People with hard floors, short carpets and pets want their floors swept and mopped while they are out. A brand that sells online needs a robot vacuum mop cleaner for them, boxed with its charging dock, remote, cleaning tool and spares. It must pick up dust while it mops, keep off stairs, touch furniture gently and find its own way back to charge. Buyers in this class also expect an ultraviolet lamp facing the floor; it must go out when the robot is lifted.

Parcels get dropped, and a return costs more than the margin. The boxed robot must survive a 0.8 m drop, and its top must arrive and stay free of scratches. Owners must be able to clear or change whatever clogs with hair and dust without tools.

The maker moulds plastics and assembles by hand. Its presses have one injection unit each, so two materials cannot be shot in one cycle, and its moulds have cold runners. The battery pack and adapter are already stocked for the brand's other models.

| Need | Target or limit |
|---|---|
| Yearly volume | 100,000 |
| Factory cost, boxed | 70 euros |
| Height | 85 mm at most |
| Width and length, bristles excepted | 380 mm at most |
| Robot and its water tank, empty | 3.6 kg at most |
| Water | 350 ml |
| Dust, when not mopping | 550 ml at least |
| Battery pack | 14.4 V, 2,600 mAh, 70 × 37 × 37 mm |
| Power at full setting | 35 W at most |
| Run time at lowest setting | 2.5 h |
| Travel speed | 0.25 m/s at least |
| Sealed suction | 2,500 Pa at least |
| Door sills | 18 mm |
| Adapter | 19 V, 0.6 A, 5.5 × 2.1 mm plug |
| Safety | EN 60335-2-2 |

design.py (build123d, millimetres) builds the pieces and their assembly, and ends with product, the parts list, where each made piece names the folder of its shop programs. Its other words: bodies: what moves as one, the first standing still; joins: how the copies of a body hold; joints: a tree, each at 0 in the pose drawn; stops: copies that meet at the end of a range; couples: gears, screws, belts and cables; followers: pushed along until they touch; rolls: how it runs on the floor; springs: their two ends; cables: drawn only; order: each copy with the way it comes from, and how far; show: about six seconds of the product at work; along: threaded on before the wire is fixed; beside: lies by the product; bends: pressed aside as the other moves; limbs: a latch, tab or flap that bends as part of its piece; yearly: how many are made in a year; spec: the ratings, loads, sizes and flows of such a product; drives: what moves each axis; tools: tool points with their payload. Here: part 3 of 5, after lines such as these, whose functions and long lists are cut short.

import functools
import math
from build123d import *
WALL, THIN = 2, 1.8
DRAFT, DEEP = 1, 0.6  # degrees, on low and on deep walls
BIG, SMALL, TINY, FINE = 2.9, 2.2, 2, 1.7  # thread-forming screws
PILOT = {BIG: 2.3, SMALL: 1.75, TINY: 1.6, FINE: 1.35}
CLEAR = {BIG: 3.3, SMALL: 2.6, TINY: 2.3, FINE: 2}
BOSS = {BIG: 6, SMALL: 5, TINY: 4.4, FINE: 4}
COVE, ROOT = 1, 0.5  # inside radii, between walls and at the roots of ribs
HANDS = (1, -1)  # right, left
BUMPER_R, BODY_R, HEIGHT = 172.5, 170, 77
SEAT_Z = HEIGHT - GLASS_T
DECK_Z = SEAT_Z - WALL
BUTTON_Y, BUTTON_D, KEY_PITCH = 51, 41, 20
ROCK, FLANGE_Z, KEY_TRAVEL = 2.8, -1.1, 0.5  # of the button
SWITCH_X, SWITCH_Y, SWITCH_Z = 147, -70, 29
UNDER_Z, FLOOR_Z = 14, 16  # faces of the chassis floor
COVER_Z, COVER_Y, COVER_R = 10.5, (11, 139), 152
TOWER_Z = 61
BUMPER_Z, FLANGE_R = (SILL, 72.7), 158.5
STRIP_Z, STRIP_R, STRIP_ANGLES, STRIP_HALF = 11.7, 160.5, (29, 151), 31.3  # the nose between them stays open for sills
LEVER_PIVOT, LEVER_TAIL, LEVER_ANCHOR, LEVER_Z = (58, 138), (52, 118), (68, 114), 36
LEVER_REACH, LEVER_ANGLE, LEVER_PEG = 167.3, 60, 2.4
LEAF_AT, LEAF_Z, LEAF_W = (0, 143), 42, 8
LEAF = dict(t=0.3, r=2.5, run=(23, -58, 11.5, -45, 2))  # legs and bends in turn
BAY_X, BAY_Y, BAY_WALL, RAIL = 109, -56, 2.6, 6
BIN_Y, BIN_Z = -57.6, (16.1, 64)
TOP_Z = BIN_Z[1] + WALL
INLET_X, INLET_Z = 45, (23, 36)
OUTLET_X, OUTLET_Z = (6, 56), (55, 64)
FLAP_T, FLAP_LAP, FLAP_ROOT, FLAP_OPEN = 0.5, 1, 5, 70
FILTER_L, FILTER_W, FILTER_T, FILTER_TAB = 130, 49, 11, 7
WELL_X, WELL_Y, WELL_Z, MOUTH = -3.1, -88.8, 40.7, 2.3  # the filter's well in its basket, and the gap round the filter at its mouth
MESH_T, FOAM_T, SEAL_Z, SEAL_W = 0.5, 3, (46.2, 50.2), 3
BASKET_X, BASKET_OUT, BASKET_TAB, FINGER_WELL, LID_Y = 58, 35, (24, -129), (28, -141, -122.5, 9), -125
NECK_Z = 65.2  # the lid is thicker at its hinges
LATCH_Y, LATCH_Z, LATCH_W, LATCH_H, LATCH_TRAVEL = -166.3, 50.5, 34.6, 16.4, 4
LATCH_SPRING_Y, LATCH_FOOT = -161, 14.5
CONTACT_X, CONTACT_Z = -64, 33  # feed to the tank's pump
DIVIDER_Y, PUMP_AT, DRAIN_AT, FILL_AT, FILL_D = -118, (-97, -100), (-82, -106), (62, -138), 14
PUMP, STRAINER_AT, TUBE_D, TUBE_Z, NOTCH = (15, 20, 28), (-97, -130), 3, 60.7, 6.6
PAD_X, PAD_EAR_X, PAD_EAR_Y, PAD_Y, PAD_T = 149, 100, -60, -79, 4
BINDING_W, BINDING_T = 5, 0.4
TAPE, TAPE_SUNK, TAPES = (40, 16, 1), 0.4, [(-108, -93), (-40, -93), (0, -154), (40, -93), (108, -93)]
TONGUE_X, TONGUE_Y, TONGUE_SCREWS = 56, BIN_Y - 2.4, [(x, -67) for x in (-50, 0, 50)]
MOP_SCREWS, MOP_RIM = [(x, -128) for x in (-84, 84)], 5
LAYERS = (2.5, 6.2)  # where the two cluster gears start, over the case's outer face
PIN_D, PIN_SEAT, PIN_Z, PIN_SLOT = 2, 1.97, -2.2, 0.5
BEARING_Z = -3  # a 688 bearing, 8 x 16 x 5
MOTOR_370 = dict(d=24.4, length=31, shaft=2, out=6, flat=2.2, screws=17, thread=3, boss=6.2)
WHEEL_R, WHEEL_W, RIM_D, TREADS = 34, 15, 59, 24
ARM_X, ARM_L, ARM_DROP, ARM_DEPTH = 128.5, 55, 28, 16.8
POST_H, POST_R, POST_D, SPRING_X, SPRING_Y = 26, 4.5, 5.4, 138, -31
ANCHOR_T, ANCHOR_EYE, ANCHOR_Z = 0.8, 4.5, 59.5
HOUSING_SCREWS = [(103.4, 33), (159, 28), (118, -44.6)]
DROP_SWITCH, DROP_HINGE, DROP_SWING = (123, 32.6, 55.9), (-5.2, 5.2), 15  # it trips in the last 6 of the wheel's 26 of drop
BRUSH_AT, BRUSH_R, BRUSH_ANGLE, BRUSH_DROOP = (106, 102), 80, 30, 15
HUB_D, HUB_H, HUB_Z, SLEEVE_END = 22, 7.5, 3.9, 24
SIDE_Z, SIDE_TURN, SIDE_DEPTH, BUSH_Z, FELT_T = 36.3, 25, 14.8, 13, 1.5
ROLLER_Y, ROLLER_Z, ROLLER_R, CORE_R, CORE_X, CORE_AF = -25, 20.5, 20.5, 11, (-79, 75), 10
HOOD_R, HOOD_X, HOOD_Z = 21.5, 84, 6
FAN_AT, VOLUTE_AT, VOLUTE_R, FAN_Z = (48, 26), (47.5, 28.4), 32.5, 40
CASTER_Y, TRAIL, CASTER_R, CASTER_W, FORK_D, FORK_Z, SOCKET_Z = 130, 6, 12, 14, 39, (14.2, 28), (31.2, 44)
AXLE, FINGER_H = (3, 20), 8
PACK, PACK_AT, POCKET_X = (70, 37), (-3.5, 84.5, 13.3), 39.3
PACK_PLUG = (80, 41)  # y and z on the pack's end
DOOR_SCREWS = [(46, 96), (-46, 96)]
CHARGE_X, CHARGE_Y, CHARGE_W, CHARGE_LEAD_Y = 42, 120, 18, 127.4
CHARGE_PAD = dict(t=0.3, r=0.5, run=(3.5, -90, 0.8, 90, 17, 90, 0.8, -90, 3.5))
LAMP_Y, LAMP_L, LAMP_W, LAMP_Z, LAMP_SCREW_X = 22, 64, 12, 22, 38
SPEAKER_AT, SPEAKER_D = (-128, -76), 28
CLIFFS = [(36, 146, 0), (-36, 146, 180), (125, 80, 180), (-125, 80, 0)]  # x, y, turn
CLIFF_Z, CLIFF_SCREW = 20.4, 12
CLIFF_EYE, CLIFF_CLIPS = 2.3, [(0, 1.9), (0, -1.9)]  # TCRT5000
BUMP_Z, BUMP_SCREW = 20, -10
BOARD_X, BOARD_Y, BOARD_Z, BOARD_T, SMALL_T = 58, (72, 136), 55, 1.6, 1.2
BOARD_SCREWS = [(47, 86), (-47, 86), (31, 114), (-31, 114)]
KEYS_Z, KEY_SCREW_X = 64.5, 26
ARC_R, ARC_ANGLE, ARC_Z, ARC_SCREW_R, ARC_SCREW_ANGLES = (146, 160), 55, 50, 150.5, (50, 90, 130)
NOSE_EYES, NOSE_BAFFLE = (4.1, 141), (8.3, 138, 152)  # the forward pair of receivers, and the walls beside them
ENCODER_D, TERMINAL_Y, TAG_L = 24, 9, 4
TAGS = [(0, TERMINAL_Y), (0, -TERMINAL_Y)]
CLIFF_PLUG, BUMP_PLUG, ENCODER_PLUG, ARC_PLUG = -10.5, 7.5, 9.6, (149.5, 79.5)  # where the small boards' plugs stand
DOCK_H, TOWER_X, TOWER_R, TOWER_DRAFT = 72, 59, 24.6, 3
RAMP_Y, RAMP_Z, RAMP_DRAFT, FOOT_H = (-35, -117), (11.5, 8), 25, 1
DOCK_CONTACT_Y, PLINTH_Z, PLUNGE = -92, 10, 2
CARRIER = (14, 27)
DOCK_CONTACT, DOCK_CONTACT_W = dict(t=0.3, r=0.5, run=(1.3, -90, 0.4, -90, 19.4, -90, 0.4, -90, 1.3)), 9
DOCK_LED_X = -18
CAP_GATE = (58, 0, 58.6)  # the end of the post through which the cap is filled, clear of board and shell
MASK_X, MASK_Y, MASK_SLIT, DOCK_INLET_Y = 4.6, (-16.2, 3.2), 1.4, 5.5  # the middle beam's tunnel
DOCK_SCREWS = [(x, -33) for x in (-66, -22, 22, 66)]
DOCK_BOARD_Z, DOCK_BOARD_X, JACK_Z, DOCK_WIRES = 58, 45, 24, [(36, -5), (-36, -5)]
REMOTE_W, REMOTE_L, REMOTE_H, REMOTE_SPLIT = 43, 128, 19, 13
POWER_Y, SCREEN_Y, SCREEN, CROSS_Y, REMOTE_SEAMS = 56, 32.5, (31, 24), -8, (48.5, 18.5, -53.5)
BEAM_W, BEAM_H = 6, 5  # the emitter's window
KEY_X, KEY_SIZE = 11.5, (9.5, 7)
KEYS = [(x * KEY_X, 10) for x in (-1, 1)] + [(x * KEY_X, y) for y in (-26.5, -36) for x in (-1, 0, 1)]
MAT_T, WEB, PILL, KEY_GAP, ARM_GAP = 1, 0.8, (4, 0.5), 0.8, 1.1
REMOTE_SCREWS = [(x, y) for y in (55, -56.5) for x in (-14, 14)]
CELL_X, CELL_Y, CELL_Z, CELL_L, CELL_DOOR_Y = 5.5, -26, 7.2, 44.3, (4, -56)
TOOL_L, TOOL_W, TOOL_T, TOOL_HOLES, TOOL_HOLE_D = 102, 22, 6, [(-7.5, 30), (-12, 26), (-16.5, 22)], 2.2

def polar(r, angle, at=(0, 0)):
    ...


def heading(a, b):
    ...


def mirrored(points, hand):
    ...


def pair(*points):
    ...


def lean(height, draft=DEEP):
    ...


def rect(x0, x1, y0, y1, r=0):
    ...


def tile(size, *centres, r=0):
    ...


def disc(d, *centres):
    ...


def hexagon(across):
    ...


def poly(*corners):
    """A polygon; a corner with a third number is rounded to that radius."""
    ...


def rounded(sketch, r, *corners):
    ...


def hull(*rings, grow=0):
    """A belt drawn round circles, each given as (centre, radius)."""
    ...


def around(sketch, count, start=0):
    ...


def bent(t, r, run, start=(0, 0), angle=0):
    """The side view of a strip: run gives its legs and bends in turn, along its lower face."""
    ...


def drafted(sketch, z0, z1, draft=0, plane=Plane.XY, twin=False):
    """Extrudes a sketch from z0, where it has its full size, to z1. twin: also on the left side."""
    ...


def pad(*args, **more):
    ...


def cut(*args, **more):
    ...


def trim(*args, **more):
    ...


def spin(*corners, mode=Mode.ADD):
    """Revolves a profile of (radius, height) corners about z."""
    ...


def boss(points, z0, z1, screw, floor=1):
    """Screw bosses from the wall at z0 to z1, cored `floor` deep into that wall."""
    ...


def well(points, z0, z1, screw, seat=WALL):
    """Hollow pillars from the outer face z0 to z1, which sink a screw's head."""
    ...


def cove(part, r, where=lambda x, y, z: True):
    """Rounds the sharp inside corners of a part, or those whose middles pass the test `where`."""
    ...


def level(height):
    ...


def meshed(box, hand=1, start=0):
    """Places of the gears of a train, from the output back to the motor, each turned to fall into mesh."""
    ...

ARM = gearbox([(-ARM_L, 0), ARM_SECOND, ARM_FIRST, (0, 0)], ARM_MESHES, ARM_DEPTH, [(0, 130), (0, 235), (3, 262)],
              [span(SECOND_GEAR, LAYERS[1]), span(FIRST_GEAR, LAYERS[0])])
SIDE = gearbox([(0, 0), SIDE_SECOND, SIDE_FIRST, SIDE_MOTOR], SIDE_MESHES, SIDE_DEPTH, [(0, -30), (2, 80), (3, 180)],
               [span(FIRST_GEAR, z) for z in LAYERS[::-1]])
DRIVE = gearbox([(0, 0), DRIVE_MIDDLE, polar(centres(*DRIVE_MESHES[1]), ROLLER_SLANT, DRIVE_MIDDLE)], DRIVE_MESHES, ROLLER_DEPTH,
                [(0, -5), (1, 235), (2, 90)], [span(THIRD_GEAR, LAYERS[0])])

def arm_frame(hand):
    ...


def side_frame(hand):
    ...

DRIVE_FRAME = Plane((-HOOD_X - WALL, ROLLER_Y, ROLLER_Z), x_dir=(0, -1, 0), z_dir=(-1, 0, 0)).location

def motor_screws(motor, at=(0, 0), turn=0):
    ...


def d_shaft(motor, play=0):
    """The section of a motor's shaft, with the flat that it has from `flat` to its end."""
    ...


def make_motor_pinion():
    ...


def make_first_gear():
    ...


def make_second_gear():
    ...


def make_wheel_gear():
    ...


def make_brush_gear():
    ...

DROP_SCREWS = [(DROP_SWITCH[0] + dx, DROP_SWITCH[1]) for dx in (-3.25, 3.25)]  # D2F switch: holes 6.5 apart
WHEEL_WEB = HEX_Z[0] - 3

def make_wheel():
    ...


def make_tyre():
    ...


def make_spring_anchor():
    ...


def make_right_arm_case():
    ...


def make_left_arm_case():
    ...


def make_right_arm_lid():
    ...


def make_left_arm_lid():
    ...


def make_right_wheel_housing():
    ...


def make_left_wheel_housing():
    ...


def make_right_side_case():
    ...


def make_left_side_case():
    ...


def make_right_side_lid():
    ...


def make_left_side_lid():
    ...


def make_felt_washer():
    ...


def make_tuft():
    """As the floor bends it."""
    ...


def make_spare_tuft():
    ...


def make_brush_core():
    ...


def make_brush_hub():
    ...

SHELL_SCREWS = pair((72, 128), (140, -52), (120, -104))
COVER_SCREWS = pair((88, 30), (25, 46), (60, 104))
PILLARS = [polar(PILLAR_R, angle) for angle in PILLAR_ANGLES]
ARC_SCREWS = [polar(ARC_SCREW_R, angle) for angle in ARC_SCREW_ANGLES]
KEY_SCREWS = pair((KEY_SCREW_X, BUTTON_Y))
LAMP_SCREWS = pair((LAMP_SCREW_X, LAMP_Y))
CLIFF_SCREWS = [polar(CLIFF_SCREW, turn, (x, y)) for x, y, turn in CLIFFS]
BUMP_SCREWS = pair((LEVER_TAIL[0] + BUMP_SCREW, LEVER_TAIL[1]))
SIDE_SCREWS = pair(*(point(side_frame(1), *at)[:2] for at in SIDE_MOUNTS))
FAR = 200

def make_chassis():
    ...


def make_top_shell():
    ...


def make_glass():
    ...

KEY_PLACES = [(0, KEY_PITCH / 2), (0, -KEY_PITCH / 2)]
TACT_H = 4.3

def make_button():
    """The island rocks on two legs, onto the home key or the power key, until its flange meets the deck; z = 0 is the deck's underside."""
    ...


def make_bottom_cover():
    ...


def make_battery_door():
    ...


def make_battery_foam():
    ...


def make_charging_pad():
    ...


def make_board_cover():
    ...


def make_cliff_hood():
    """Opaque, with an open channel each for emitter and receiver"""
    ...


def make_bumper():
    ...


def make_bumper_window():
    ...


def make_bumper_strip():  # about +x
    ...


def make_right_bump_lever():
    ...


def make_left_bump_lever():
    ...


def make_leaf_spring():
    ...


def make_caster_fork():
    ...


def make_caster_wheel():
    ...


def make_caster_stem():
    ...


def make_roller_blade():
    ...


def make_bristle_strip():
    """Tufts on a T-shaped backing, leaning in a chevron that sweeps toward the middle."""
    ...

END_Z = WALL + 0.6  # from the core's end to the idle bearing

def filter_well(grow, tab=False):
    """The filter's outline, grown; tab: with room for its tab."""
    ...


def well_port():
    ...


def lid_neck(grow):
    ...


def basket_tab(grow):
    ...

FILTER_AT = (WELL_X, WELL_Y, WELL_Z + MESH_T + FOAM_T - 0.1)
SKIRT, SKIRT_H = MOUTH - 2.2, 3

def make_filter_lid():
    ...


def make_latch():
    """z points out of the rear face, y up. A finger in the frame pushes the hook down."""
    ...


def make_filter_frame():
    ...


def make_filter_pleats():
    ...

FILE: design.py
def make_filter_basket():
    """Screen, foam, filter and spout lift out in it as one, by its tab; the shut lid keeps it down"""
    steps = [(MOUTH, True, TOP_Z, SEAL_Z[1]), (MOUTH, False, TOP_Z, SEAL_Z[0]), (0.3, False, SEAL_Z[0], WELL_Z)]
    low = BIN_Z[1]
    with BuildPart() as p:
        for grow, tab, top, floor in steps:
            pad(filter_well(grow + WALL, tab), top, floor - WALL, DEEP)
        pad(basket_tab(0), TOP_Z, TOP_Z + 1.6)  # lies on the top, over its finger well
        pad(rect(-BASKET_X, BASKET_X, BIN_Y - 3.5, BIN_Y), low, TOP_Z)  # lies on the tub's front wall
        pad(rect(OUTLET_X[0] - WALL, OUTLET_X[1] + WALL, BIN_Y - 3.5, BIN_Y), low, OUTLET_Z[0] - WALL, DEEP)
        for grow, tab, top, floor in steps:
            cut(filter_well(grow, tab), top, floor, DEEP)
        cut(tile((28.5, FILTER_W - 6), *((WELL_X + 31.5 * k, WELL_Y) for k in (-1.5, -0.5, 0.5, 1.5)), r=2), WELL_Z, WELL_Z - WALL)
        cut(lid_neck(0.3), TOP_Z, NECK_Z - 0.1, twin=True)
        add(well_port(), mode=Mode.SUBTRACT)
    return p.part


def make_inlet_flap():
    """It hangs by its top edge, y = 0 to FLAP_ROOT, inside the inlet: the air lifts it, and it falls shut when the fan stops"""
    with BuildPart() as p:
        pad(rect(-INLET_X - FLAP_LAP, INLET_X + FLAP_LAP, INLET_Z[0] - INLET_Z[1] - FLAP_LAP, FLAP_ROOT, 1.5), 0, FLAP_T)
    return p.part


def filter_ring(inner, tab, height):
    with BuildPart() as p:
        pad(Pos(-WELL_X, -WELL_Y) * (filter_well(inner + SEAL_W, tab) - filter_well(inner, tab)), 0, height)
    return p.part


def make_filter_seal():
    return filter_ring(MOUTH - 0.2 - SEAL_W, False, SEAL_Z[1] - SEAL_Z[0])


def make_lid_seal():
    return filter_ring(SKIRT, True, SKIRT_H)


def filter_sheet(thickness, grow=0):
    with BuildPart() as p:
        pad(tile((FILTER_L + 2 * grow, FILTER_W + 2 * grow), r=2 + grow), 0, thickness)
    return p.part


def make_filter_mesh():
    return filter_sheet(MESH_T)


def make_filter_foam():
    return filter_sheet(FOAM_T, 0.8)  # cut oversize, to stick in its well


def pad_outline(inset):
    x, ear, front = PAD_X - inset, PAD_EAR_X + inset, PAD_EAR_Y - inset
    shape = (disc(2 * (BODY_R - inset)) & rect(-x, x, -FAR, front)) - rect(-ear, ear, PAD_Y - inset, 0)
    return rounded(rounded(shape, 8 - inset, *pair((x, front), (ear, front), (x, -84))), 3 + inset, *pair((ear, PAD_Y - inset)))


def make_mop_pad():
    """Quilted cloth: a microfibre face, and a back of loops that the plate's hook tapes hold."""
    with BuildPart() as p:
        pad(pad_outline(BINDING_T), 0, PAD_T)
    return p.part


def make_pad_binding():
    with BuildPart() as p:
        pad(pad_outline(0), -BINDING_T, PAD_T + BINDING_T)
        fillet(p.edges().filter_by(Plane.XY), 1)
        cut(pad_outline(BINDING_T), 0, PAD_T)
        cut(pad_outline(BINDING_W), -BINDING_T, PAD_T + BINDING_T)
    return p.part


def make_hook_tape():
    with BuildPart() as p:
        pad(tile(TAPE[:2]), 0, -TAPE[2])
    return p.part


def make_mop_plate():
    top, under = PAD_T + WALL, BIN_Z[0]
    with BuildPart() as p:
        pad(pad_outline(0.3), top + MOP_RIM, PAD_T, DRAFT)
        cut(pad_outline(2.1), top + MOP_RIM, top, DRAFT)
        cove(p, COVE, level(top))
        step = poly((PAD_Y - 2.6, top - 1), (PAD_Y - 0.6, top - 1), (PAD_Y, under - WALL), (TONGUE_Y, under - WALL), (TONGUE_Y, under), (PAD_Y - 2, under))
        pad(step, -TONGUE_X, TONGUE_X, plane=Plane.YZ)
        cut(disc(CLEAR[SMALL], *TONGUE_SCREWS), under - WALL, under)
        # pillars, and the trough that spreads the water over four drip holes
        well(MOP_SCREWS, PAD_T, under, SMALL)
        cut(tile((TAPE[0] + 0.6, TAPE[1] + 0.6), *TAPES), PAD_T, PAD_T + TAPE_SUNK)
        pad(tile((180, 9), (0, DRAIN_AT[1]), r=4) - tile((177.4, 6.4), (0, DRAIN_AT[1]), r=2.7), top, top + 4, DRAFT)
        cut(disc(1.5, *((45 * k, DRAIN_AT[1]) for k in (-1.5, -0.5, 0.5, 1.5))), PAD_T, top)
    return p.part


def tube_bore():
    return drafted(disc(TUBE_D), -4, 4, plane=Plane.XZ)


def make_tube_seal():  # squeezed into the divider's notch by the tank's top
    with BuildPart() as p:
        for way in (1, -1):
            pad(tile((NOTCH + 1, 4)) + tile((NOTCH + 4, 1.5), (0, 2), (0, -2), r=0.4), 0, way * (NOTCH + 1) / 2, DEEP)
        add(tube_bore(), mode=Mode.SUBTRACT)
    return p.part


def make_fill_plug():
    r = FILL_D / 2
    with BuildPart() as p:
        spin((0.7, 1.5), (r + 2.5, 1.5, 0.5), (r + 2.5, 0), (r + 0.15, 0), (r + 0.15, -4), (r - 0.6, -5), (r - 2, -5), (r - 2.1, 0), (0.7, 0))  # vented
        pad(rect(r, r + 9, -3, 3, 1.5), 0, 1.2)
    return p.part


# ======== Dock

DOCK_CONTACTS = pair((CHARGE_X, DOCK_CONTACT_Y))
TOWER_ENDS = pair((TOWER_X, 0))
TOP_R = TOWER_R - lean(DOCK_H - FOOT_H, TOWER_DRAFT)
BASE_Z = FOOT_H + THIN
CARRIER_Z = PLINTH_Z - THIN
CARRIER_H = 3.4  # over its flange


def stadium(r):
    return hull(*((at, r) for at in TOWER_ENDS))


def apron(inset):
    return hull(*((at, TOWER_R - 0.3) for at in TOWER_ENDS), *((at, 35) for at in pair((44, RAMP_Y[1] + 35))), grow=-inset)


def ramp_outline(inset):
    notch = hull(((0, -80), 15), ((0, -140), 30), grow=inset)
    return rounded(apron(inset) - notch, 7.5 - inset, *pair((25 + inset, RAMP_Y[1] + inset)))


def ramp(inset):
    (y0, y1), (z0, z1) = RAMP_Y, (z - inset for z in RAMP_Z)
    slope = poly((FAR, 0), (FAR, z0), (y0, z0), (y1, z1), (y1 - 1, 0))
    return drafted(ramp_outline(1.1 * inset), FOOT_H, z0 + 0.5, RAMP_DRAFT)[0] & drafted(slope, -FAR, FAR, plane=Plane.YZ)[0]


def jack_bore():
    """For a 5.5 x 2.1 DC socket with an M8 bush"""
    return drafted(disc(8.3, (0, JACK_Z)), -TOWER_R - 1, 4.5 - TOWER_R, 0, Plane.XZ)


def make_dock_shell():
    r, z = TOWER_R - lean(RAMP_Z[0] - FOOT_H, TOWER_DRAFT) - 0.3, RAMP_Z[0] - 0.1
    with BuildPart() as blend:  # the cove between tower and ramp
        pad(stadium(r + 6), z - 1, z + 6)
        with BuildSketch(Plane.YZ), Locations((-r - 6, z + 6)):
            Circle(6.1)
        extrude(amount=TOWER_X, both=True, mode=Mode.SUBTRACT)
        for x, _ in TOWER_ENDS:
            add(Solid.make_torus(r + 6, 6.1, Plane((x, 0, z + 6))) & drafted(rect(x, 2 * x, -FAR, FAR), 0, DOCK_H)[0], mode=Mode.SUBTRACT)
        trim(apron(0.3), FOOT_H, z + 7, RAMP_DRAFT)
    with BuildPart() as p:
        pad(stadium(TOWER_R), FOOT_H, DOCK_H, TOWER_DRAFT)
        fillet(p.edges().group_by(Axis.Z)[-1], 1)
        add([ramp(0), blend.part])
        pad(tile((23, 42), *pair((CHARGE_X, DOCK_CONTACT_Y + 4)), r=3), RAMP_Z[1] - 1, PLINTH_Z, 10)
        cut(stadium(TOWER_R - WALL), FOOT_H, DOCK_H - 2 * THIN, TOWER_DRAFT)
        cove(p, COVE, level(DOCK_H - 2 * THIN))
        hollow = ramp(WALL).solid()
        roof = [edge for edge in hollow.edges() if edge.bounding_box().min.Z > FOOT_H + 1 and abs(edge.center().Y - RAMP_Y[0]) > 0.1]
        add(hollow.fillet(COVE, roof), mode=Mode.SUBTRACT)
        cut(stadium(TOP_R - WALL), DOCK_H, DOCK_H - THIN)
        cut(stadium(TOP_R - 4), DOCK_H, DOCK_H - 5)
        cut(tile((CARRIER[0] + 4, CARRIER[1] + 4), *DOCK_CONTACTS, r=3), BASE_Z, CARRIER_Z, DRAFT)
        cut(tile((CARRIER[0] + 0.5, CARRIER[1] + 0.5), *DOCK_CONTACTS, r=2.7), CARRIER_Z, PLINTH_Z + 1)
        boss(DOCK_SCREWS, RAMP_Z[0] - WALL, BASE_Z + 1.8, SMALL, 0.9)
        add(jack_bore(), mode=Mode.SUBTRACT)
    return p.part


def make_dock_cap():
    low = DOCK_H - THIN
    with BuildPart() as p:
        pad(stadium(TOP_R - WALL - 0.2), low, DOCK_H)
        cut(disc(3, (DOCK_LED_X, 0)), low, DOCK_H)
        boss(pair((DOCK_BOARD_X, 0)), low, DOCK_BOARD_Z + BOARD_T, SMALL, 0.5)
        # an opaque tunnel with a slit narrows the middle beam, and parts the left one from the right
        mask = rect(-MASK_X, MASK_X, *MASK_Y) - rect(1.3 - MASK_X, MASK_X - 1.3, MASK_Y[0] + 1.3, MASK_Y[1] - 1.3) - tile((MASK_SLIT, 4), (0, MASK_Y[0]))
        pad(mask, low, DOCK_BOARD_Z + BOARD_T + 0.2, DEEP)
        pad(disc(2.6, CAP_GATE[:2]), low, CAP_GATE[2], DRAFT)
    return p.part


def make_dock_base():
    with BuildPart() as p:
        pad(ramp_outline(2.5), FOOT_H, BASE_Z, RAMP_DRAFT)
        well(DOCK_SCREWS, FOOT_H, BASE_Z + 1.8, SMALL, 1.4)
        pad(disc(3.9, *DOCK_CONTACTS), BASE_Z, BASE_Z + 2.5)
        pad(tile((1.5, 20), *pair((CHARGE_X - 7.4, DOCK_CONTACT_Y), (CHARGE_X + 7.4, DOCK_CONTACT_Y))), BASE_Z, CARRIER_Z - 1.2 - PLUNGE)  # stops
    return p.part


def make_contact_carrier():
    w, l = CARRIER
    span_y = DOCK_CONTACT["run"][4] / 2 + DOCK_CONTACT["r"]
    with BuildPart() as p:
        pad(tile((w + 3, l + 3), r=3), 0, -1.2)
        pad(tile((w, l), r=2.5), 0, CARRIER_H, DRAFT)
        fillet(p.edges().group_by(Axis.Z)[-1], 0.8)
        cut(tile((w - 3, l - 3), r=1), -1.2, CARRIER_H - 1.4, DRAFT)
        cut(tile((DOCK_CONTACT_W + 0.3, 1.2), (0, span_y + 0.55), (0, -span_y - 0.55)), 0, CARRIER_H)
        chamfer([e for e in p.edges().filter_by(Axis.X) if abs(abs(e.center().Y) - span_y) < 0.1], 0.4)
    return p.part


def make_dock_contact():
    """Its two tabs are folded under the carrier's top."""
    t, r, run = DOCK_CONTACT.values()
    with BuildPart() as p:
        pad(bent(t, r, run, (run[0] - run[4] / 2, -2 * r - run[2]), 180), -DOCK_CONTACT_W / 2, DOCK_CONTACT_W / 2, plane=Plane.YZ)
    return p.part


# ======== Remote

REMOTE_BOARD_TOP = REMOTE_SPLIT + SMALL_T
FACE_Z = REMOTE_H - THIN
CELL_DOOR_SCREWS = [(0, y) for y in CELL_DOOR_Y]


def remote_outline(inset):
    return tile((REMOTE_W - 2 * inset, REMOTE_L - 2 * inset), r=4 - inset)


def key_outlines(grow):
    cross = tile((33 + 2 * grow, 12 + 2 * grow), (0, CROSS_Y), r=2.5 + grow) + tile((17 + 2 * grow, 25 + 2 * grow), (0, CROSS_Y), r=2.5 + grow)
    return cross + tile([side + 2 * grow for side in KEY_SIZE], *KEYS, r=1.5 + grow)


KEY_PADS = [*KEYS, *((x, CROSS_Y + y) for x, y in ((0, 0), (KEY_X, 0), (-KEY_X, 0), (0, 8.5), (0, -8.5)))]


def cell_door(grow):
    return rect(-11.5 - grow, 11.5 + grow, CELL_Y - 25.4 - grow, CELL_DOOR_Y[0] + 4.6 + grow, 2 + grow) + rect(-5 - grow, 5 + grow, CELL_DOOR_Y[1] - 4.6 - grow, CELL_Y, 2 + grow)


def make_remote_face():
    with BuildPart() as p:
        pad(remote_outline(0), REMOTE_SPLIT, REMOTE_H, DRAFT)
        fillet(p.edges().group_by(Axis.Z)[-1], 1)
        cut(remote_outline(THIN), REMOTE_SPLIT, FACE_Z, DRAFT)
        cut(tile((REMOTE_W + 2, 0.6), *((0, y) for y in REMOTE_SEAMS)), REMOTE_H, REMOTE_H - 0.3)
        cut(key_outlines(0.2) + tile(SCREEN, (0, SCREEN_Y), r=0.8) + disc(8.4, (0, POWER_Y)), FACE_Z, REMOTE_H)
        pad(tile([side + 5.2 for side in SCREEN], (0, SCREEN_Y)) - tile([side + 3.2 for side in SCREEN], (0, SCREEN_Y)), FACE_Z, FACE_Z - 2)
        boss(REMOTE_SCREWS, FACE_Z, REMOTE_BOARD_TOP, FINE, 1)
    return p.part


def make_remote_back():
    bay_size = (2 * CELL_X + 10.8, CELL_L + 4.4)
    with BuildPart() as p:
        pad(remote_outline(0), REMOTE_SPLIT, 0, DRAFT)
        fillet(p.edges().group_by(Axis.Z)[0], 2)
        cut(remote_outline(THIN), REMOTE_SPLIT, THIN, DRAFT)
        cove(p, COVE)
        # cell bay, screw pillars and the emitter's window
        pad(cell_door(1.6) & remote_outline(1), THIN, 2 * THIN - 0.2)
        pad(tile([side + 3 for side in bay_size], (0, CELL_Y)), THIN, REMOTE_SPLIT, DEEP)
        pad(disc(BOSS[TINY], *CELL_DOOR_SCREWS), 2 * THIN - 0.2, 9, DRAFT)
        well(REMOTE_SCREWS, 0, REMOTE_SPLIT, FINE, 1.3)
        cut(cell_door(0.2), 0, THIN)
        cut(tile(bay_size, (0, CELL_Y)), REMOTE_SPLIT, THIN, DEEP)
        cut(disc(PILOT[TINY], *CELL_DOOR_SCREWS), THIN, 9, 0.55)
        cut(tile((BEAM_W, 6), (0, REMOTE_L / 2)), REMOTE_SPLIT, REMOTE_SPLIT - BEAM_H, DRAFT)
    return p.part


def make_cell_door():
    with BuildPart() as p:
        pad(cell_door(0), THIN, 0)
        for x, y in CELL_DOOR_SCREWS:
            add(Solid.make_cone(2.2, 1.15, 1.05, Plane((x, y, 0))), mode=Mode.SUBTRACT)
        cut(disc(CLEAR[TINY], *CELL_DOOR_SCREWS), 0, THIN)
    return p.part


KEY_GAPS = [ARM_GAP if at in KEY_PADS[-4:] else KEY_GAP for at in KEY_PADS]  # the cross's middle closes first when it is pressed level
PILLS = [Pos(*at, gap) for at, gap in zip(KEY_PADS, KEY_GAPS)]
KEY_H, MAT_RIM = REMOTE_H + 1.2 - REMOTE_BOARD_TOP, FACE_Z - REMOTE_BOARD_TOP


def webbed_keys(outlines, pills):
    """Keys that stand clear of the board on thin sloping webs, each with a post that ends in its pill"""
    slope = math.degrees(math.atan(WEB))
    pad(outlines(WEB), MAT_T, MAT_T + 1, slope)
    pad(outlines(0), MAT_T + 1, KEY_H, DRAFT)
    cut(outlines(WEB - 0.3), 0, MAT_T - 0.2)
    cut(outlines(WEB - 0.3), MAT_T - 0.2, MAT_T + 0.8, slope)
    for x, y, z in (pill.position for pill in pills):
        pad(disc(PILL[0], (x, y)), MAT_T + 0.8, z + PILL[1])


def make_key_pill():  # conductive
    with BuildPart() as p:
        pad(disc(PILL[0]), 0, PILL[1])
    return p.part


def make_keypad():
    with BuildPart() as p:
        pad(rect(-18.8, 18.8, -42, 16, 2), 0, MAT_T)
        pad(rect(-18.8, 18.8, -42, 16, 2) - rect(-17.8, 17.8, -41, 15, 1), MAT_T, MAT_RIM)  # the rim that the face holds down
        webbed_keys(key_outlines, PILLS)
    return p.part


def make_power_key():
    with BuildPart() as p:
        spin((0, 0), (6.1, 0), (6.1, MAT_RIM), (5.3, MAT_RIM), (5.3, MAT_T), (0, MAT_T))
        webbed_keys(lambda grow: disc(8 + 2 * grow), [Pos(0, 0, KEY_GAP)])
        fillet(p.edges().group_by(Axis.Z)[-1], 1)
    return p.part


# ======== Cleaning tool, about its middle plane

BLADE_OUTLINE = [(-4, 30.5, 1), (-7.5, 34, 1), (-19.5, 22, 1), (-19.5, 13.5, 0.3), (-12.5, 18.5, 0.3), (-12.5, 21, 1)]
BLADE_T, BLADE_BEVEL = 0.38, 20


def make_tool_blade():
    edge = (BLADE_OUTLINE[3][:2], BLADE_OUTLINE[4][:2])
    bevel = Plane((*edge[0], -BLADE_T / 2), x_dir=(*polar(1, heading(*edge) + 90), 0), z_dir=(*polar(1, heading(*edge)), 0))
    with BuildPart() as p:
        pad(poly(*BLADE_OUTLINE) - disc(TOOL_HOLE_D, *TOOL_HOLES), -BLADE_T / 2, BLADE_T / 2)
        cut(poly((-1, 0), (0, 0), polar(3, BLADE_BEVEL), (-1, 2)), -3, 12, plane=bevel)
    return p.part


def make_tool_bristles():
    with BuildPart() as p:
        pad(rect(-8.5, 8.5, -2, 5), -1.3, 1.3)
        for k in range(-4, 5):
            pad(poly((k * 1.9 - 0.85, -1.9), (k * 2.05 - 0.95, -18), (k * 2.05 + 0.95, -18), (k * 1.9 + 0.85, -1.9)), -1.2, 1.2)
    return p.part


def tool_grip():
    half, t = TOOL_W / 2, TOOL_T / 2
    outline = poly((half + 0.5, 0, 4), (half, TOOL_L, 3), (-half, TOOL_L, 3), (-half, 42, 4), (-21, 29, 4), (-22.8, -2, 1), (-19.8, -2, 1), (-18, 20, 0.9),
                   (-15.8, 20, 0.9), (-15.3, 6, 3), (-10, 0, 3))
    comb = tile((2.4, 40), *((5.3 * k, TOOL_L + 1) for k in (-1, 0, 1)), r=1.1)
    panel = poly((half - 3.4, 7.5, 2.5), (half - 3.4, 79, 2.5), (3.4 - half, 79, 2.5), (3.4 - half, 41, 2), (-12, 34, 1), (-6, 37.5, 1), (-0.5, 30.5, 2), (-11, 19, 2), (-11, 7.5, 2.5))
    with BuildPart() as p:
        for way in (1, -1):
            pad(outline - comb, 0, way * (t - 0.8), 2)
            cut(panel, way * (t - 0.8), way * 1.2)
        cut(disc(TOOL_HOLE_D, *TOOL_HOLES), -t, t)
    return p.part


def make_tool_handle():
    with BuildPart() as p:
        add(tool_grip())
        add([make_tool_blade(), make_tool_bristles()], mode=Mode.SUBTRACT)
    return p.part


# ======== Circuit boards, bare


def board(outline, thickness):
    with BuildPart() as p:
        extrude(outline, thickness, dir=(0, 0, 1))
    return p.part


def make_main_board():
    front = [(BOARD_X, BOARD_Y[1] - 10), (BOARD_X - 12, BOARD_Y[1])]
    corners = [(BOARD_X, BOARD_Y[0]), *front, *((-x, y) for x, y in reversed(front)), (-BOARD_X, BOARD_Y[0])]
    return board(poly(*((*at, 2) for at in corners)) - disc(3.2, *BOARD_SCREWS), BOARD_T)


def make_key_board():
    return board(tile((2 * KEY_SCREW_X + 8, 32), r=3) - disc(2.4, *pair((KEY_SCREW_X, 0))), BOARD_T)


def make_obstacle_board():
    sector = poly((0, 0), polar(2 * FAR, 90 - ARC_ANGLE), polar(2 * FAR, 90 + ARC_ANGLE))
    tongue = rect(-NOSE_BAFFLE[0] - 1.5, NOSE_BAFFLE[0] + 1.5, NOSE_BAFFLE[1] - 0.5, ARC_R[0] + 3, 1.5)
    return board(((disc(2 * ARC_R[1]) - disc(2 * ARC_R[0])) & sector) + tongue - disc(2.4, *ARC_SCREWS) - disc(12.4, *SHELL_SCREWS), BOARD_T)


def make_cliff_board():
    return board(rect(CLIFF_PLUG - 2.5, CLIFF_SCREW + 3.2, -5.2, 5.2, 1.5) - disc(2.4, (CLIFF_SCREW, 0)) - disc(2.5, *CLIFF_CLIPS), SMALL_T)


def make_bump_board():
    return board(rect(BUMP_SCREW - 3.5, 10.5, -8, 8, 1.5) - disc(2.4, (BUMP_SCREW, 0)), SMALL_T)


def make_encoder_board():
    return board(disc(ENCODER_D) + rect(0, ENCODER_PLUG + 5.4, -8.6, 8.6, 2) - disc(3) - disc(2.2, *TAGS), SMALL_T)


def make_dock_board():
    return board(tile((2 * DOCK_BOARD_X + 10, 30), r=3) - disc(2.4, *pair((DOCK_BOARD_X, 0))), BOARD_T)


def make_remote_board():
    return board(remote_outline(2.2) - disc(2.2, *REMOTE_SCREWS), SMALL_T)

# ======== Bought parts


def screw(d, length, head, high, tip):
    with BuildPart() as p:
        spin((0, -length), (tip / 2, -length), (d / 2, 0.8 * d - length if tip < d / 2 else 0.12 * d - length), (d / 2, 0), (head / 2, 0), (head / 2, high / 2), (0.33 * head, high), (0, high))
        cut(tile((0.55 * head, 0.13 * head)) + tile((0.13 * head, 0.55 * head)), high, 0.35 * high)
    return p.part


@functools.cache
def make_tapping_screw(d, length):
    return screw(d, length, 1.9 * d, 0.83 * d, 0.2 * d)


def make_machine_screw(d, length):
    return screw(d, length, {2: 4, 2.5: 5, 3: 5.6}[d], 0.8 * d, 0.76 * d)


def make_countersunk_screw():
    with BuildPart() as p:
        spin((0, -8), (0.2, -8), (1, -6.4), (1, -1), (2, 0), (0, 0))
    return p.part


def make_pin(d, length):
    with BuildPart() as p:
        pad(disc(d), 0, length)
        chamfer(p.edges().filter_by(GeomType.CIRCLE), d / 10)
    return p.part


def make_grooved_pin(d, length):
    """ISO 8740: three ridges along it bite into the hole."""
    with BuildPart() as p:
        add(make_pin(d, length))
        pad(around(rect(d / 2 - 0.1, d / 2 + 0.1, -d / 12, d / 12), 3) & disc(d + 0.06), 0.5, length - 0.5)
    return p.part


def make_ring(bore, outside, width):
    with BuildPart() as p:
        pad(disc(outside) - disc(bore), 0, width)
    return p.part


def make_outer_ring(inner, outside, width):
    """With its shields."""
    a, b, r = inner / 2 + 0.05, outside / 2 - (outside - inner) / 4.4, outside / 2
    with BuildPart() as p:
        spin((a, 0.3), (b, 0.3), (b, 0), (r, 0), (r, width), (b, width), (b, width - 0.3), (a, width - 0.3))
    return p.part


def make_spring(size):
    return make_ring(size["outer"] - 2 * size["wire"], size["outer"], size["fitted_length"])


def make_motor(size, tags=1):
    """The can, behind its face at z = 0, with two tapped holes and two tags."""
    r, length = size["d"] / 2, size["length"]
    with BuildPart() as p:
        spin((0, 1.5), (size["boss"] / 2, 1.5), (size["boss"] / 2, 0), (r, 0, 0.8), (r, -length, 0.5), (4, -length), (4, -length - 1), (0, -length - 1))
        pad(tile((2, 0.5), *TAGS), -length, -length - tags)
        cut(disc(size["d"] - 8), -4, 3 - length)
        cut(disc(size["shaft"] + 0.1), 2, -length - 2)
        cut(disc(size["thread"], *motor_screws(size)), 0, -3.5)
    return p.part


def make_rotor(size, tail=0):
    with BuildPart() as p:
        pad(disc(size["shaft"]), size["flat"], -size["length"] - 1 - tail)
        pad(d_shaft(size), size["flat"], size["out"] - 0.25)
        pad(d_shaft(size), size["out"] - 0.25, size["out"], 45)
        pad(disc(size["d"] - 9), -4.2, 3.2 - size["length"])
    return p.part


def make_drop_switch():
    """D2F-L micro switch on its side, about its fixing holes."""
    x, y = DROP_HINGE
    with BuildPart() as p:
        pad(rect(-6.4, 6.4, -1.5, 5) + rect(-6.4, -4, 4, 6.3) - disc(2.1, (3.25, 0), (-3.25, 0)), 0, 5.8)
        pad(tile((0.9, 5), (-5, -2), (5, -2)), 1.9, 3.9)
        cut(disc(1.3, DROP_HINGE) + poly((x, y - 0.2), (x + 3, y - 0.2), polar(3, DROP_SWING, (x, y + 0.18)), (x, y + 0.18)), 0.85, 4.95)
    return p.part


def make_drop_lever():
    """Free, as it is while the wheel is up."""
    with BuildPart() as p:
        pad(Pos(DROP_HINGE) * Rot(0, 0, DROP_SWING) * (disc(1.2) + rect(0, 12.8, -0.15, 0.15)), 0.9, 4.9)
    return p.part


def make_tact_switch():
    with BuildPart() as p:
        pad(tile((6, 6)), 0, 3.5)
        cut(disc(4.4), 2.7 - KEY_TRAVEL, 3.1)
        cut(disc(3.6), 3.1, 3.5)
    return p.part


def make_key_plunger():
    with BuildPart() as p:
        pad(disc(4.2), 2.7, 3.1)
        pad(disc(3.5), 3.1, TACT_H)
    return p.part


def make_reflex_sensor():
    with BuildPart() as p:
        pad(tile((10.2, 5.8), r=1), 0, -5.5)
        pad(disc(3, *pair((CLIFF_EYE, 0))), -5.5, -7)
        pad(disc(2, *CLIFF_CLIPS), 0, SMALL_T + 0.8)
    return p.part


def make_slot_sensor():
    with BuildPart() as p:
        pad(tile((6.4, 14)), 0, 11)
        cut(tile((7, 5.2)), 2.8, 11)
    return p.part


def make_rocker_switch():
    with BuildPart() as p:
        pad(tile((19, 12.7)), -11, 0)
        pad(tile((21, 15), r=1), 0, 2)
        pad(poly((-8.3, 2), (8.3, 2), (8.3, 5.1), (0, 3.4), (-8.3, 3.1)), -5, 5, plane=Plane.XZ)
        pad(tile((0.8, 4.8), (3.5, 0), (-3.5, 0)), -11, -17.1)
        pad(poly((9, -2.1), (10, -2.1), (9.5, -7), (9, -7)), -3, 3, plane=Plane.XZ, twin=True)  # its catches
    return p.part


def make_battery():
    length, side = PACK
    with BuildPart() as p:
        pad(tile((side, side), (0, side / 2), r=9), -length / 2, length / 2, plane=Plane.YZ)
        cut(tile((10.4, 5), (PACK_PLUG[0] - PACK_AT[1], PACK_PLUG[1] - PACK_AT[2])), length / 2, length / 2 - 3, plane=Plane.YZ)
    return p.part


def make_battery_plug():
    with BuildPart() as p:
        pad(tile((10.46, 5.06)), -3, 0, plane=Plane.YZ)
        pad(tile((11.8, 8), r=0.6), 0, 6.2, plane=Plane.YZ)
    return p.part


def make_lamp():
    with BuildPart() as p:
        pad(tile((LAMP_L, LAMP_W), r=2), 11, LAMP_Z)
        pad(tile((2 * LAMP_SCREW_X + 8, LAMP_W), r=2) - disc(2.6, *pair((LAMP_SCREW_X, 0))), LAMP_Z, LAMP_Z + 1.5)
        cut(tile((LAMP_L - 6, LAMP_W - 4), r=3), 11, 12)
    return p.part


def make_speaker():
    with BuildPart() as p:
        spin((0, 1.2), (12, 1.2), (12, 0), (SPEAKER_D / 2, 0), (SPEAKER_D / 2, 3), (8, 4), (8, 6), (0, 6))
    return p.part


def make_grommet():
    with BuildPart() as p:
        spin((1.5, -2), (4.4, -2), (4.4, 0), (3, 0), (3, WALL), (4.4, WALL), (4.4, WALL + 2), (1.5, WALL + 2))
    return p.part


def make_pump_contact(reach):
    """A two-pole block whose flange lies on the wall at z = 0; its pins stand `reach` out of that wall."""
    with BuildPart() as p:
        pad(tile((11.8, 5.8), r=1), -5, 0)
        pad(tile((15, 9), r=2), 0, 0.8)
        pad(disc(2, (3, 0), (-3, 0)), 0.8, reach)
    return p.part


def make_pump():
    with BuildPart() as p:
        pad(tile(PUMP[:2], r=3), 0, PUMP[2])
        pad(disc(2.4, (0, 5), (0, -5)) - disc(1.2, (0, 5), (0, -5)), PUMP[2], PUMP[2] + 4)
    return p.part


def make_strainer():
    with BuildPart() as p:
        spin((0, 0), (4, 0), (4, 4, 1), (1.2, 4), (1.2, 8), (0, 8))
    return p.part


def make_jack():
    with BuildPart() as p:
        spin((0, -13), (3.25, -13), (3.25, -8), (4, -8), (4, 0), (5, 0), (5, 2), (2.8, 2), (2.8, -7), (1, -7), (1, 0), (0, 0))
    return p.part


def make_jack_nut():
    with BuildPart() as p:
        pad(hexagon(13) - disc(8), 0, 4)
    return p.part


def make_foot():
    with BuildPart() as p:
        pad(disc(8), 0, -FOOT_H, 33)
    return p.part


def make_cell():
    with BuildPart() as p:
        spin((0, 0), (5.15, 0, 0.5), (5.15, 43.1, 0.5), (1.85, 43.1), (1.85, CELL_L), (0, CELL_L))
    return p.part


def make_cell_contact():
    """A leaf that hangs from the board at z = 0 and presses along +y."""
    drop = REMOTE_SPLIT - CELL_Z
    with BuildPart() as p:
        pad(poly((-1.5, 0), (-1.5, -2), (-0.1, -drop), (-1.5, -drop - 3.5), (-1.2, -drop - 3.5), (0.2, -drop), (-1.2, -2), (-1.2, -0.3), (1.5, -0.3), (1.5, 0)), -3, 3, plane=Plane.YZ)
    return p.part


def make_display():
    with BuildPart() as p:
        pad(tile((SCREEN[0] + 3, SCREEN[1] + 3)), 0, FACE_Z - REMOTE_BOARD_TOP)
    return p.part


ADAPTER, PLUG_X, PLUG_Z = (60, 34, 28), -11, 14


def make_adapter():
    length, deep, high = ADAPTER
    with BuildPart() as p:
        pad(tile((length, deep), r=6), 0, high)
        fillet(p.edges().filter_by(Plane.XY), 2.5)
        cut(rect(-length, length, -11.3, -10.7) - tile((length - 0.8, deep)), 0, high)
        cut(rect(-length, length, -11.3, -10.7), high - 0.4, high)
        europlug = poly((-17.6, 0), (-12.5, -6.9), (12.5, -6.9), (17.6, 0), (12.5, 6.9), (-12.5, 6.9))  # EN 50075
        pad(Pos(PLUG_X, PLUG_Z) * europlug, deep / 2 - 3, deep / 2 + 18, plane=Plane.XZ)
        pad(disc(3.6, (PLUG_X - 9.5, PLUG_Z), (PLUG_X + 9.5, PLUG_Z)), deep / 2 + 18, deep / 2 + 28, plane=Plane.XZ)
        pad(disc(5, (-10, PLUG_Z)), length / 2 - 1, length / 2 + 14, plane=Plane.YZ)
        for k in range(4):
            pad(disc(8.5 - 0.7 * k, (-10, PLUG_Z)), length / 2 - 1 + 3.6 * k, length / 2 + 1.6 + 3.6 * k, plane=Plane.YZ)
    return p.part


def make_plug_pin():
    with BuildPart() as p:
        spin((0, 0), (2, 0), (2, 9, 1.8), (0, 9))
    return p.part


def make_dc_plug():
    """An angled plug: the cord comes in along z, the barrel points along y."""
    with BuildPart() as p:
        spin((0, 0), (2.5, 0), (3.8, 17), (0, 17))
        pad(disc(9.6, (0, 20)), 5, -13, plane=Plane.XZ)
        pad(disc(5.5, (0, 20)) - disc(2.1, (0, 20)), -13, -22, plane=Plane.XZ)
    return p.part

# ======== Springs

WHEEL_SPRING_Y = (SPRING_Y + ANCHOR_EYE + 0.75, ARM_L + POST_D / 2 + 0.4)  # its hooks lie in the anchor's eye and round the arm's post
WHEEL_SPRING = dict(wire=0.9, outer=7.5, active_coils=41, free_length=51, fitted_length=round(WHEEL_SPRING_Y[1] - WHEEL_SPRING_Y[0], 2), ends="hooks")
LEVER_SPRING = dict(wire=0.3, outer=3.5, active_coils=18, free_length=13, fitted_length=round(math.dist(LEVER_TAIL, LEVER_ANCHOR) + LEVER_PEG + 0.3, 2), ends="hooks")
LATCH_SPRING = dict(wire=0.5, outer=5, active_coils=14, free_length=24, fitted_length=LATCH_Z - LATCH_FOOT - BIN_Z[0] - WALL, ends="closed")
CONTACT_SPRING = dict(wire=0.4, outer=5, active_coils=6, free_length=10, fitted_length=CARRIER_Z + CARRIER_H - 1.4 - BASE_Z, ends="closed")


def make_wheel_spring():
    return make_spring(WHEEL_SPRING)


def make_lever_spring():
    return make_spring(LEVER_SPRING)


def make_latch_spring():
    return make_spring(LATCH_SPRING)


def make_contact_spring():
    return make_spring(CONTACT_SPRING)


# ======== Places

OVER, ALONG_X, ALONG_Y = Rot(180, 0, 0), Rot(0, 90, 0), Rot(-90, 0, 0)


def laid(x, y, turn, z=0):
    return Location((x, y, z), (0, 0, turn))


def spots(points, z, frame=Location(), turned=Location()):
    return [frame * Pos(x, y, z) * turned for x, y in points]


def on_bay_wall(x, z, side):
    """z points away from the wall: side 1 into the robot, -1 into the bay."""
    return Pos(x, BAY_Y + BAY_WALL / 2 + side * (BAY_WALL / 2 - lean(z - FLOOR_Z)), z) * Rot(side * (DEEP - 90), 0, 0)


def motor_place(box, hand=1):
    x, y = box["shafts"][-1]
    return laid(hand * x, y, hand * box["motor_turn"])


TANK = Pos(-86.5, -152, 65.94) * Rot(0, 0, -2.3) * Rot(-1.9, 0, 0) * Rot(0, 180, 0)
SPARE_PAD = laid(352.8, 138.4, -0.5, BINDING_T) * Pos(0, -PAD_Y)
DOCK, REMOTE, TOOL = laid(396, -21, -2.7), laid(225, -57.5, -4), laid(270.6, -150.5, -2.4, TOOL_T / 2 - 0.8)
SPARE_FILTER, MAINS = laid(433.8, -198.2, -5.2), laid(347.6, -254.6, 9)
SPARE_AWAY = 50
SPARE_BRUSHES = [laid(158.4, -226.6, 78, HUB_H) * OVER, laid(259.4, -233.1, 8, HUB_H) * OVER]
DC_PLUG = laid(442, -279, -38, 4.8) * ALONG_X

TUBS = [Location(), TANK]
ARMS = [(arm_frame(hand), hand) for hand in HANDS]
SIDES = [(side_frame(hand), hand) for hand in HANDS]
ARM_GEARS = [[frame * place for place in meshed(ARM, hand)] for frame, hand in ARMS]
SIDE_GEARS = [[frame * place for place in meshed(SIDE, hand, hand * (SIDE_TURN - BRUSH_ANGLE))] for frame, hand in SIDES]
DRIVE_GEARS = [DRIVE_FRAME * place for place in meshed(DRIVE)]
LID_SCREWS = [place for box, frames in ((ARM, ARMS), (SIDE, SIDES), (DRIVE, [(DRIVE_FRAME, 1)])) for frame, hand in frames
              for place in spots(mirrored(box["ears"], hand), box["depth"] + THIN, frame)]
WHEEL_MOTORS = [frame * motor_place(ARM, hand) for frame, hand in ARMS]
BRUSH_MOTORS = [frame * motor_place(SIDE, hand) for frame, hand in SIDES]
ROLLER_MOTOR, FAN = DRIVE_FRAME * motor_place(DRIVE), Pos(*FAN_AT, FAN_Z)
ENCODER_Z, ROTOR_TAIL = -MOTOR_370["length"] - 1 - SMALL_T, 5.5
ENCODERS = [can * laid(0, 0, 90 + 90 * hand, ENCODER_Z + SMALL_T) * OVER for can, hand in zip(WHEEL_MOTORS, HANDS)]
BRUSHES = [laid(hand * BRUSH_AT[0], BRUSH_AT[1], 90 - hand * (90 - BRUSH_ANGLE), HUB_Z) for hand in HANDS] + SPARE_BRUSHES
ROLLER = DRIVE_FRAME * Pos(0, 0, -HOOD_X - WALL - CORE_X[0]) * OVER
IDLE_END = Plane.YZ.location * Pos(ROLLER_Y, ROLLER_Z, CORE_X[1] + END_Z)
CASTER_AXLE = Pos(0, CASTER_Y - TRAIL, CASTER_R) * ALONG_X
CLIFF_PLACES = [laid(*cliff) for cliff in CLIFFS]
BUMP_PLACES = [laid(hand * LEVER_TAIL[0], LEVER_TAIL[1], 90 - 90 * hand, BUMP_Z) for hand in HANDS]
LEVER_SPRINGS = [laid(*tail, heading(tail, anchor), LEVER_Z + 6) * ALONG_X * laid(0, 0, 90, -LEVER_PEG / 2 - 0.15) for tail, anchor in zip(pair(LEVER_TAIL), pair(LEVER_ANCHOR))]
WHEEL_SPRINGS = spots(pair((SPRING_X, WHEEL_SPRING_Y[0])), WHEEL_R + POST_H, turned=ALONG_Y * Rot(0, 0, 90))
LATCH_SPRINGS = [tub_place * Pos(0, LATCH_SPRING_Y, BIN_Z[0] + WALL) for tub_place in TUBS]
CONTACT_SPRINGS = spots(DOCK_CONTACTS, BASE_Z, DOCK)
DROP_PLACES = [Pos(DROP_SWITCH), Pos(-DROP_SWITCH[0], DROP_SWITCH[1], DROP_SWITCH[2] + 5.8) * Rot(0, 180, 0)]
ROCKER = Plane((SWITCH_X, SWITCH_Y, SWITCH_Z), x_dir=(0, 0, 1), z_dir=(1, 0, 0)).location
KEY_BOARD = Pos(0, BUTTON_Y, KEYS_Z)
WELLS = [tub_place * Pos(WELL_X, WELL_Y) for tub_place in TUBS]
FILTERS = [tub_place * Pos(FILTER_AT) for tub_place in TUBS] + [SPARE_FILTER]
TANK_CONTACT = TANK * Pos(CONTACT_X, BIN_Y - lean(BIN_Z[1] - CONTACT_Z), CONTACT_Z) * Rot(-90 - DEEP, 0, 0)
JACK = DOCK * Pos(0, TOWER_R - lean(JACK_Z - FOOT_H, TOWER_DRAFT), JACK_Z) * Rot(TOWER_DRAFT - 90, 0, 0)
CELL_ENDS = [REMOTE * laid(x, CELL_Y, turn) * Pos(0, -CELL_L / 2) for x in (CELL_X, -CELL_X) for turn in (0, 180)]
PADS = [TANK * Pos(0, 0, TAPE_SUNK - TAPE[2]), SPARE_PAD]  # in the bay the pad reaches 0.6 below the wheels, and the floor squeezes it
FLAP = Pos(0, BIN_Y - WALL - lean(BIN_Z[1] - INLET_Z[1]), INLET_Z[1]) * Rot(90 - DEEP, 0, 0)
KEYPAD, POWER_KEY = (REMOTE * Pos(0, y, REMOTE_BOARD_TOP) for y in (0, POWER_Y))
WASHER_T = 0.5

if __name__ == "__main__":
    motor, motor_pinion, first_gear, second_gear = make_motor(MOTOR_370), make_motor_pinion(), make_first_gear(), make_second_gear()
    wheel_gear, brush_gear, wheel, tyre = make_wheel_gear(), make_brush_gear(), make_wheel(), make_tyre()
    brush_hub, brush_core, tuft, felt_washer = make_brush_hub(), make_brush_core(), make_tuft(), make_felt_washer()
    spare_tuft, filter_basket, pad_binding, key_pill = make_spare_tuft(), make_filter_basket(), make_pad_binding(), make_key_pill()
    outer_ring, inner_ring, washer = make_outer_ring(10.6, 16, 5), make_ring(8, 10.6, 5), make_ring(3.2, 7, WASHER_T)
    cliff_hood, cliff_board, reflex_sensor = make_cliff_hood(), make_cliff_board(), make_reflex_sensor()
    filter_lid, latch, filter_frame, filter_pleats = make_filter_lid(), make_latch(), make_filter_frame(), make_filter_pleats()
    blade, bristle_strip, contact_carrier, mop_pad = make_roller_blade(), make_bristle_strip(), make_contact_carrier(), make_mop_pad()
    big, long_big = make_tapping_screw(BIG, 9.5), make_tapping_screw(BIG, 13)
    small, long_small = make_tapping_screw(SMALL, 6.5), make_tapping_screw(SMALL, 9.5)
    assembly = Compound(children=[
        Location() * make_chassis(),  # Chassis-1
        Location() * make_top_shell(),  # Top shell-1
        Pos(0, 0, SEAT_Z) * make_glass(),  # Glass top-1
        Pos(0, BUTTON_Y, DECK_Z) * make_button(),  # Button-1
        *[place * big for place in spots(SHELL_SCREWS, TOWER_Z - WALL, turned=OVER)],  # Shell screw
        Location() * make_bottom_cover(),  # Bottom cover-1
        Location() * make_battery_door(),  # Battery door-1
        *[place * small for place in spots(COVER_SCREWS + DOOR_SCREWS, UNDER_Z - 1.4, turned=OVER)],  # Cover screw
        Pos(PACK_AT) * make_battery(),  # Battery-1
        Pos(PACK_AT[0] + PACK[0] / 2, *PACK_PLUG) * make_battery_plug(),  # Battery plug-1
        Pos(*PACK_AT[:2], COVER_Z + THIN) * make_battery_foam(),  # Battery foam-1
        *[place * make_charging_pad() for place in spots(pair((CHARGE_X, CHARGE_Y)), COVER_Z - CHARGE_PAD["t"], turned=Rot(0, 0, 90))],  # Charging pad
        Pos(0, LAMP_Y) * make_lamp(),  # Ultraviolet lamp-1
        *[place * small for place in spots(LAMP_SCREWS, LAMP_Z + 1.5)],  # Lamp screw
        Pos(*SPEAKER_AT, FLOOR_Z) * make_speaker(),  # Speaker-1
        ROCKER * make_rocker_switch(),  # Power switch-1
        Pos(0, 0, BOARD_Z) * make_main_board(),  # Main board-1
        Location() * make_board_cover(),  # Board cover-1
        *[place * big for place in spots(BOARD_SCREWS, BOARD_Z + BOARD_T + 1.3)],  # Board screw
        KEY_BOARD * make_key_board(),  # Key board-1
        *[place * make_tact_switch() for place in spots(KEY_PLACES, BOARD_T, KEY_BOARD)],  # Key switch
        *[place * make_key_plunger() for place in spots(KEY_PLACES, BOARD_T, KEY_BOARD)],  # Key plunger
        *[place * small for place in spots(KEY_SCREWS, KEYS_Z, turned=OVER)],  # Key board screw
        Pos(0, 0, ARC_Z - BOARD_T) * make_obstacle_board(),  # Obstacle board-1
        *[place * small for place in spots(ARC_SCREWS, ARC_Z - BOARD_T, turned=OVER)],  # Obstacle board screw
        *[place * cliff_hood for place in CLIFF_PLACES],  # Cliff hood
        *[place * Pos(0, 0, CLIFF_Z) * cliff_board for place in CLIFF_PLACES],  # Cliff board
        *[place * Pos(0, 0, CLIFF_Z) * reflex_sensor for place in CLIFF_PLACES],  # Cliff sensor
        *[place * small for place in spots(CLIFF_SCREWS, CLIFF_Z + SMALL_T) + spots(BUMP_SCREWS, BUMP_Z + SMALL_T)],  # Sensor screw
        Location() * make_bumper(),  # Bumper-1
        Location() * make_bumper_window(),  # Bumper window-1
        *[Rot(0, 0, angle) * make_bumper_strip() for angle in STRIP_ANGLES],  # Bumper strip
        *[place * small for place in spots(PILLARS, BUMPER_Z[0] - WALL, turned=OVER)],  # Strip screw
        Pos(*LEAF_AT, LEAF_Z) * make_leaf_spring(),  # Leaf spring-1
        Pos(*LEAF_AT, LEAF_Z + LEAF["t"]) * big,  # Leaf screw-1
        Pos(*pair(LEVER_PIVOT)[0], LEVER_Z) * make_right_bump_lever(),  # Right bump lever-1
        Pos(*pair(LEVER_PIVOT)[1], LEVER_Z) * make_left_bump_lever(),  # Left bump lever-1
        *[place * make_lever_spring() for place in LEVER_SPRINGS],  # Lever spring
        *[place * washer for place in spots(pair(LEVER_PIVOT), LEVER_Z + 5.1)],  # Post washer
        *[place * make_spring_anchor() for place in spots(pair((SPRING_X, SPRING_Y)), ANCHOR_Z)],  # Spring anchor
        *[place * big for place in spots(pair(LEVER_PIVOT), LEVER_Z + 5.1 + WASHER_T) + spots(pair((SPRING_X, SPRING_Y)), ANCHOR_Z + ANCHOR_T)],  # Post screw
        *[place * make_bump_board() for place in BUMP_PLACES],  # Bump board
        *[place * Pos(0, 0, SMALL_T) * make_slot_sensor() for place in BUMP_PLACES],  # Bump sensor
        Pos(0, CASTER_Y) * make_caster_fork(),  # Caster fork-1
        Pos(0, CASTER_Y, FORK_Z[1] - WALL) * make_caster_stem(),  # Caster stem-1
        CASTER_AXLE * make_caster_wheel(),  # Caster wheel-1
        CASTER_AXLE * Pos(0, 0, -AXLE[1] / 2) * make_grooved_pin(*AXLE),  # Caster axle-1
        arm_frame(1) * make_right_arm_case(),  # Right arm case-1
        arm_frame(-1) * make_left_arm_case(),  # Left arm case-1
        arm_frame(1) * make_right_arm_lid(),  # Right arm lid-1
        arm_frame(-1) * make_left_arm_lid(),  # Left arm lid-1
        Location() * make_right_wheel_housing(),  # Right wheel housing-1
        Location() * make_left_wheel_housing(),  # Left wheel housing-1
        *[place * big for place in spots(pair(*HOUSING_SCREWS), WHEEL_R + WALL)],  # Housing screw
        *[place * make_drop_switch() for place in DROP_PLACES],  # Drop switch
        *[place * make_drop_lever() for place in DROP_PLACES],  # Drop lever
        *[place * make_tapping_screw(TINY, 10) for place in spots(pair(*DROP_SCREWS), DROP_SWITCH[2], turned=OVER)],  # Switch screw
        *[place * make_wheel_spring() for place in WHEEL_SPRINGS],  # Wheel spring
        *[place * make_motor(MOTOR_370, TAG_L) for place in WHEEL_MOTORS],  # Wheel motor
        *[train[-1] * make_rotor(MOTOR_370, ROTOR_TAIL) for train in ARM_GEARS],  # Wheel rotor
        *[place * make_encoder_board() for place in ENCODERS],  # Encoder board
        *[place * Pos(0, 0, ENCODER_Z - 4) * make_ring(MOTOR_370["shaft"] + 0.04, 10, 2) for place in WHEEL_MOTORS],  # Encoder magnet
        *[place * motor for place in BRUSH_MOTORS],  # Brush motor
        *[train[-1] * make_rotor(MOTOR_370) for train in SIDE_GEARS],  # Brush rotor
        *[place * make_machine_screw(3, 5) for can in WHEEL_MOTORS + BRUSH_MOTORS for place in spots(motor_screws(MOTOR_370), WALL, can)],  # Motor screw
        *[train[-1] * Pos(0, 0, MOTOR_370["flat"]) * motor_pinion for train in ARM_GEARS + SIDE_GEARS],  # Motor pinion
        *[place * first_gear for place in [t[2] * Pos(0, 0, LAYERS[0]) for t in ARM_GEARS + SIDE_GEARS] + [t[1] * Pos(0, 0, LAYERS[1]) for t in SIDE_GEARS]],  # First gear
        *[train[1] * Pos(0, 0, LAYERS[1]) * second_gear for train in ARM_GEARS],  # Second gear
        *[train[0] * wheel_gear for train in ARM_GEARS],  # Wheel gear
        *[place * Pos(0, 0, PIN_Z) * make_pin(PIN_D, 20) for train in ARM_GEARS for place in train[1:3]],  # Arm pin
        *[train[0] * Pos(0, 0, BEARING_Z) * outer_ring for train in ARM_GEARS + [DRIVE_GEARS]],  # Bearing outer ring
        *[train[0] * Pos(0, 0, BEARING_Z) * inner_ring for train in ARM_GEARS + [DRIVE_GEARS]],  # Bearing inner ring
        *[train[0] * wheel for train in ARM_GEARS],  # Wheel
        *[train[0] * tyre for train in ARM_GEARS],  # Tyre
        *[train[0] * Pos(0, 0, WHEEL_WEB) * OVER * long_big for train in ARM_GEARS],  # Wheel screw
        *[place * long_small for place in LID_SCREWS],  # Lid screw
        side_frame(1) * make_right_side_case(),  # Right side case-1
        side_frame(-1) * make_left_side_case(),  # Left side case-1
        side_frame(1) * make_right_side_lid(),  # Right side lid-1
        side_frame(-1) * make_left_side_lid(),  # Left side lid-1
        *[place * big for place in spots(SIDE_SCREWS, SIDE_Z)],  # Side drive screw
        *[place * Pos(0, 0, PIN_Z) * make_pin(PIN_D, 18) for train in SIDE_GEARS for place in train[1:3]],  # Side pin
        *[train[0] * brush_gear for train in SIDE_GEARS],  # Brush gear
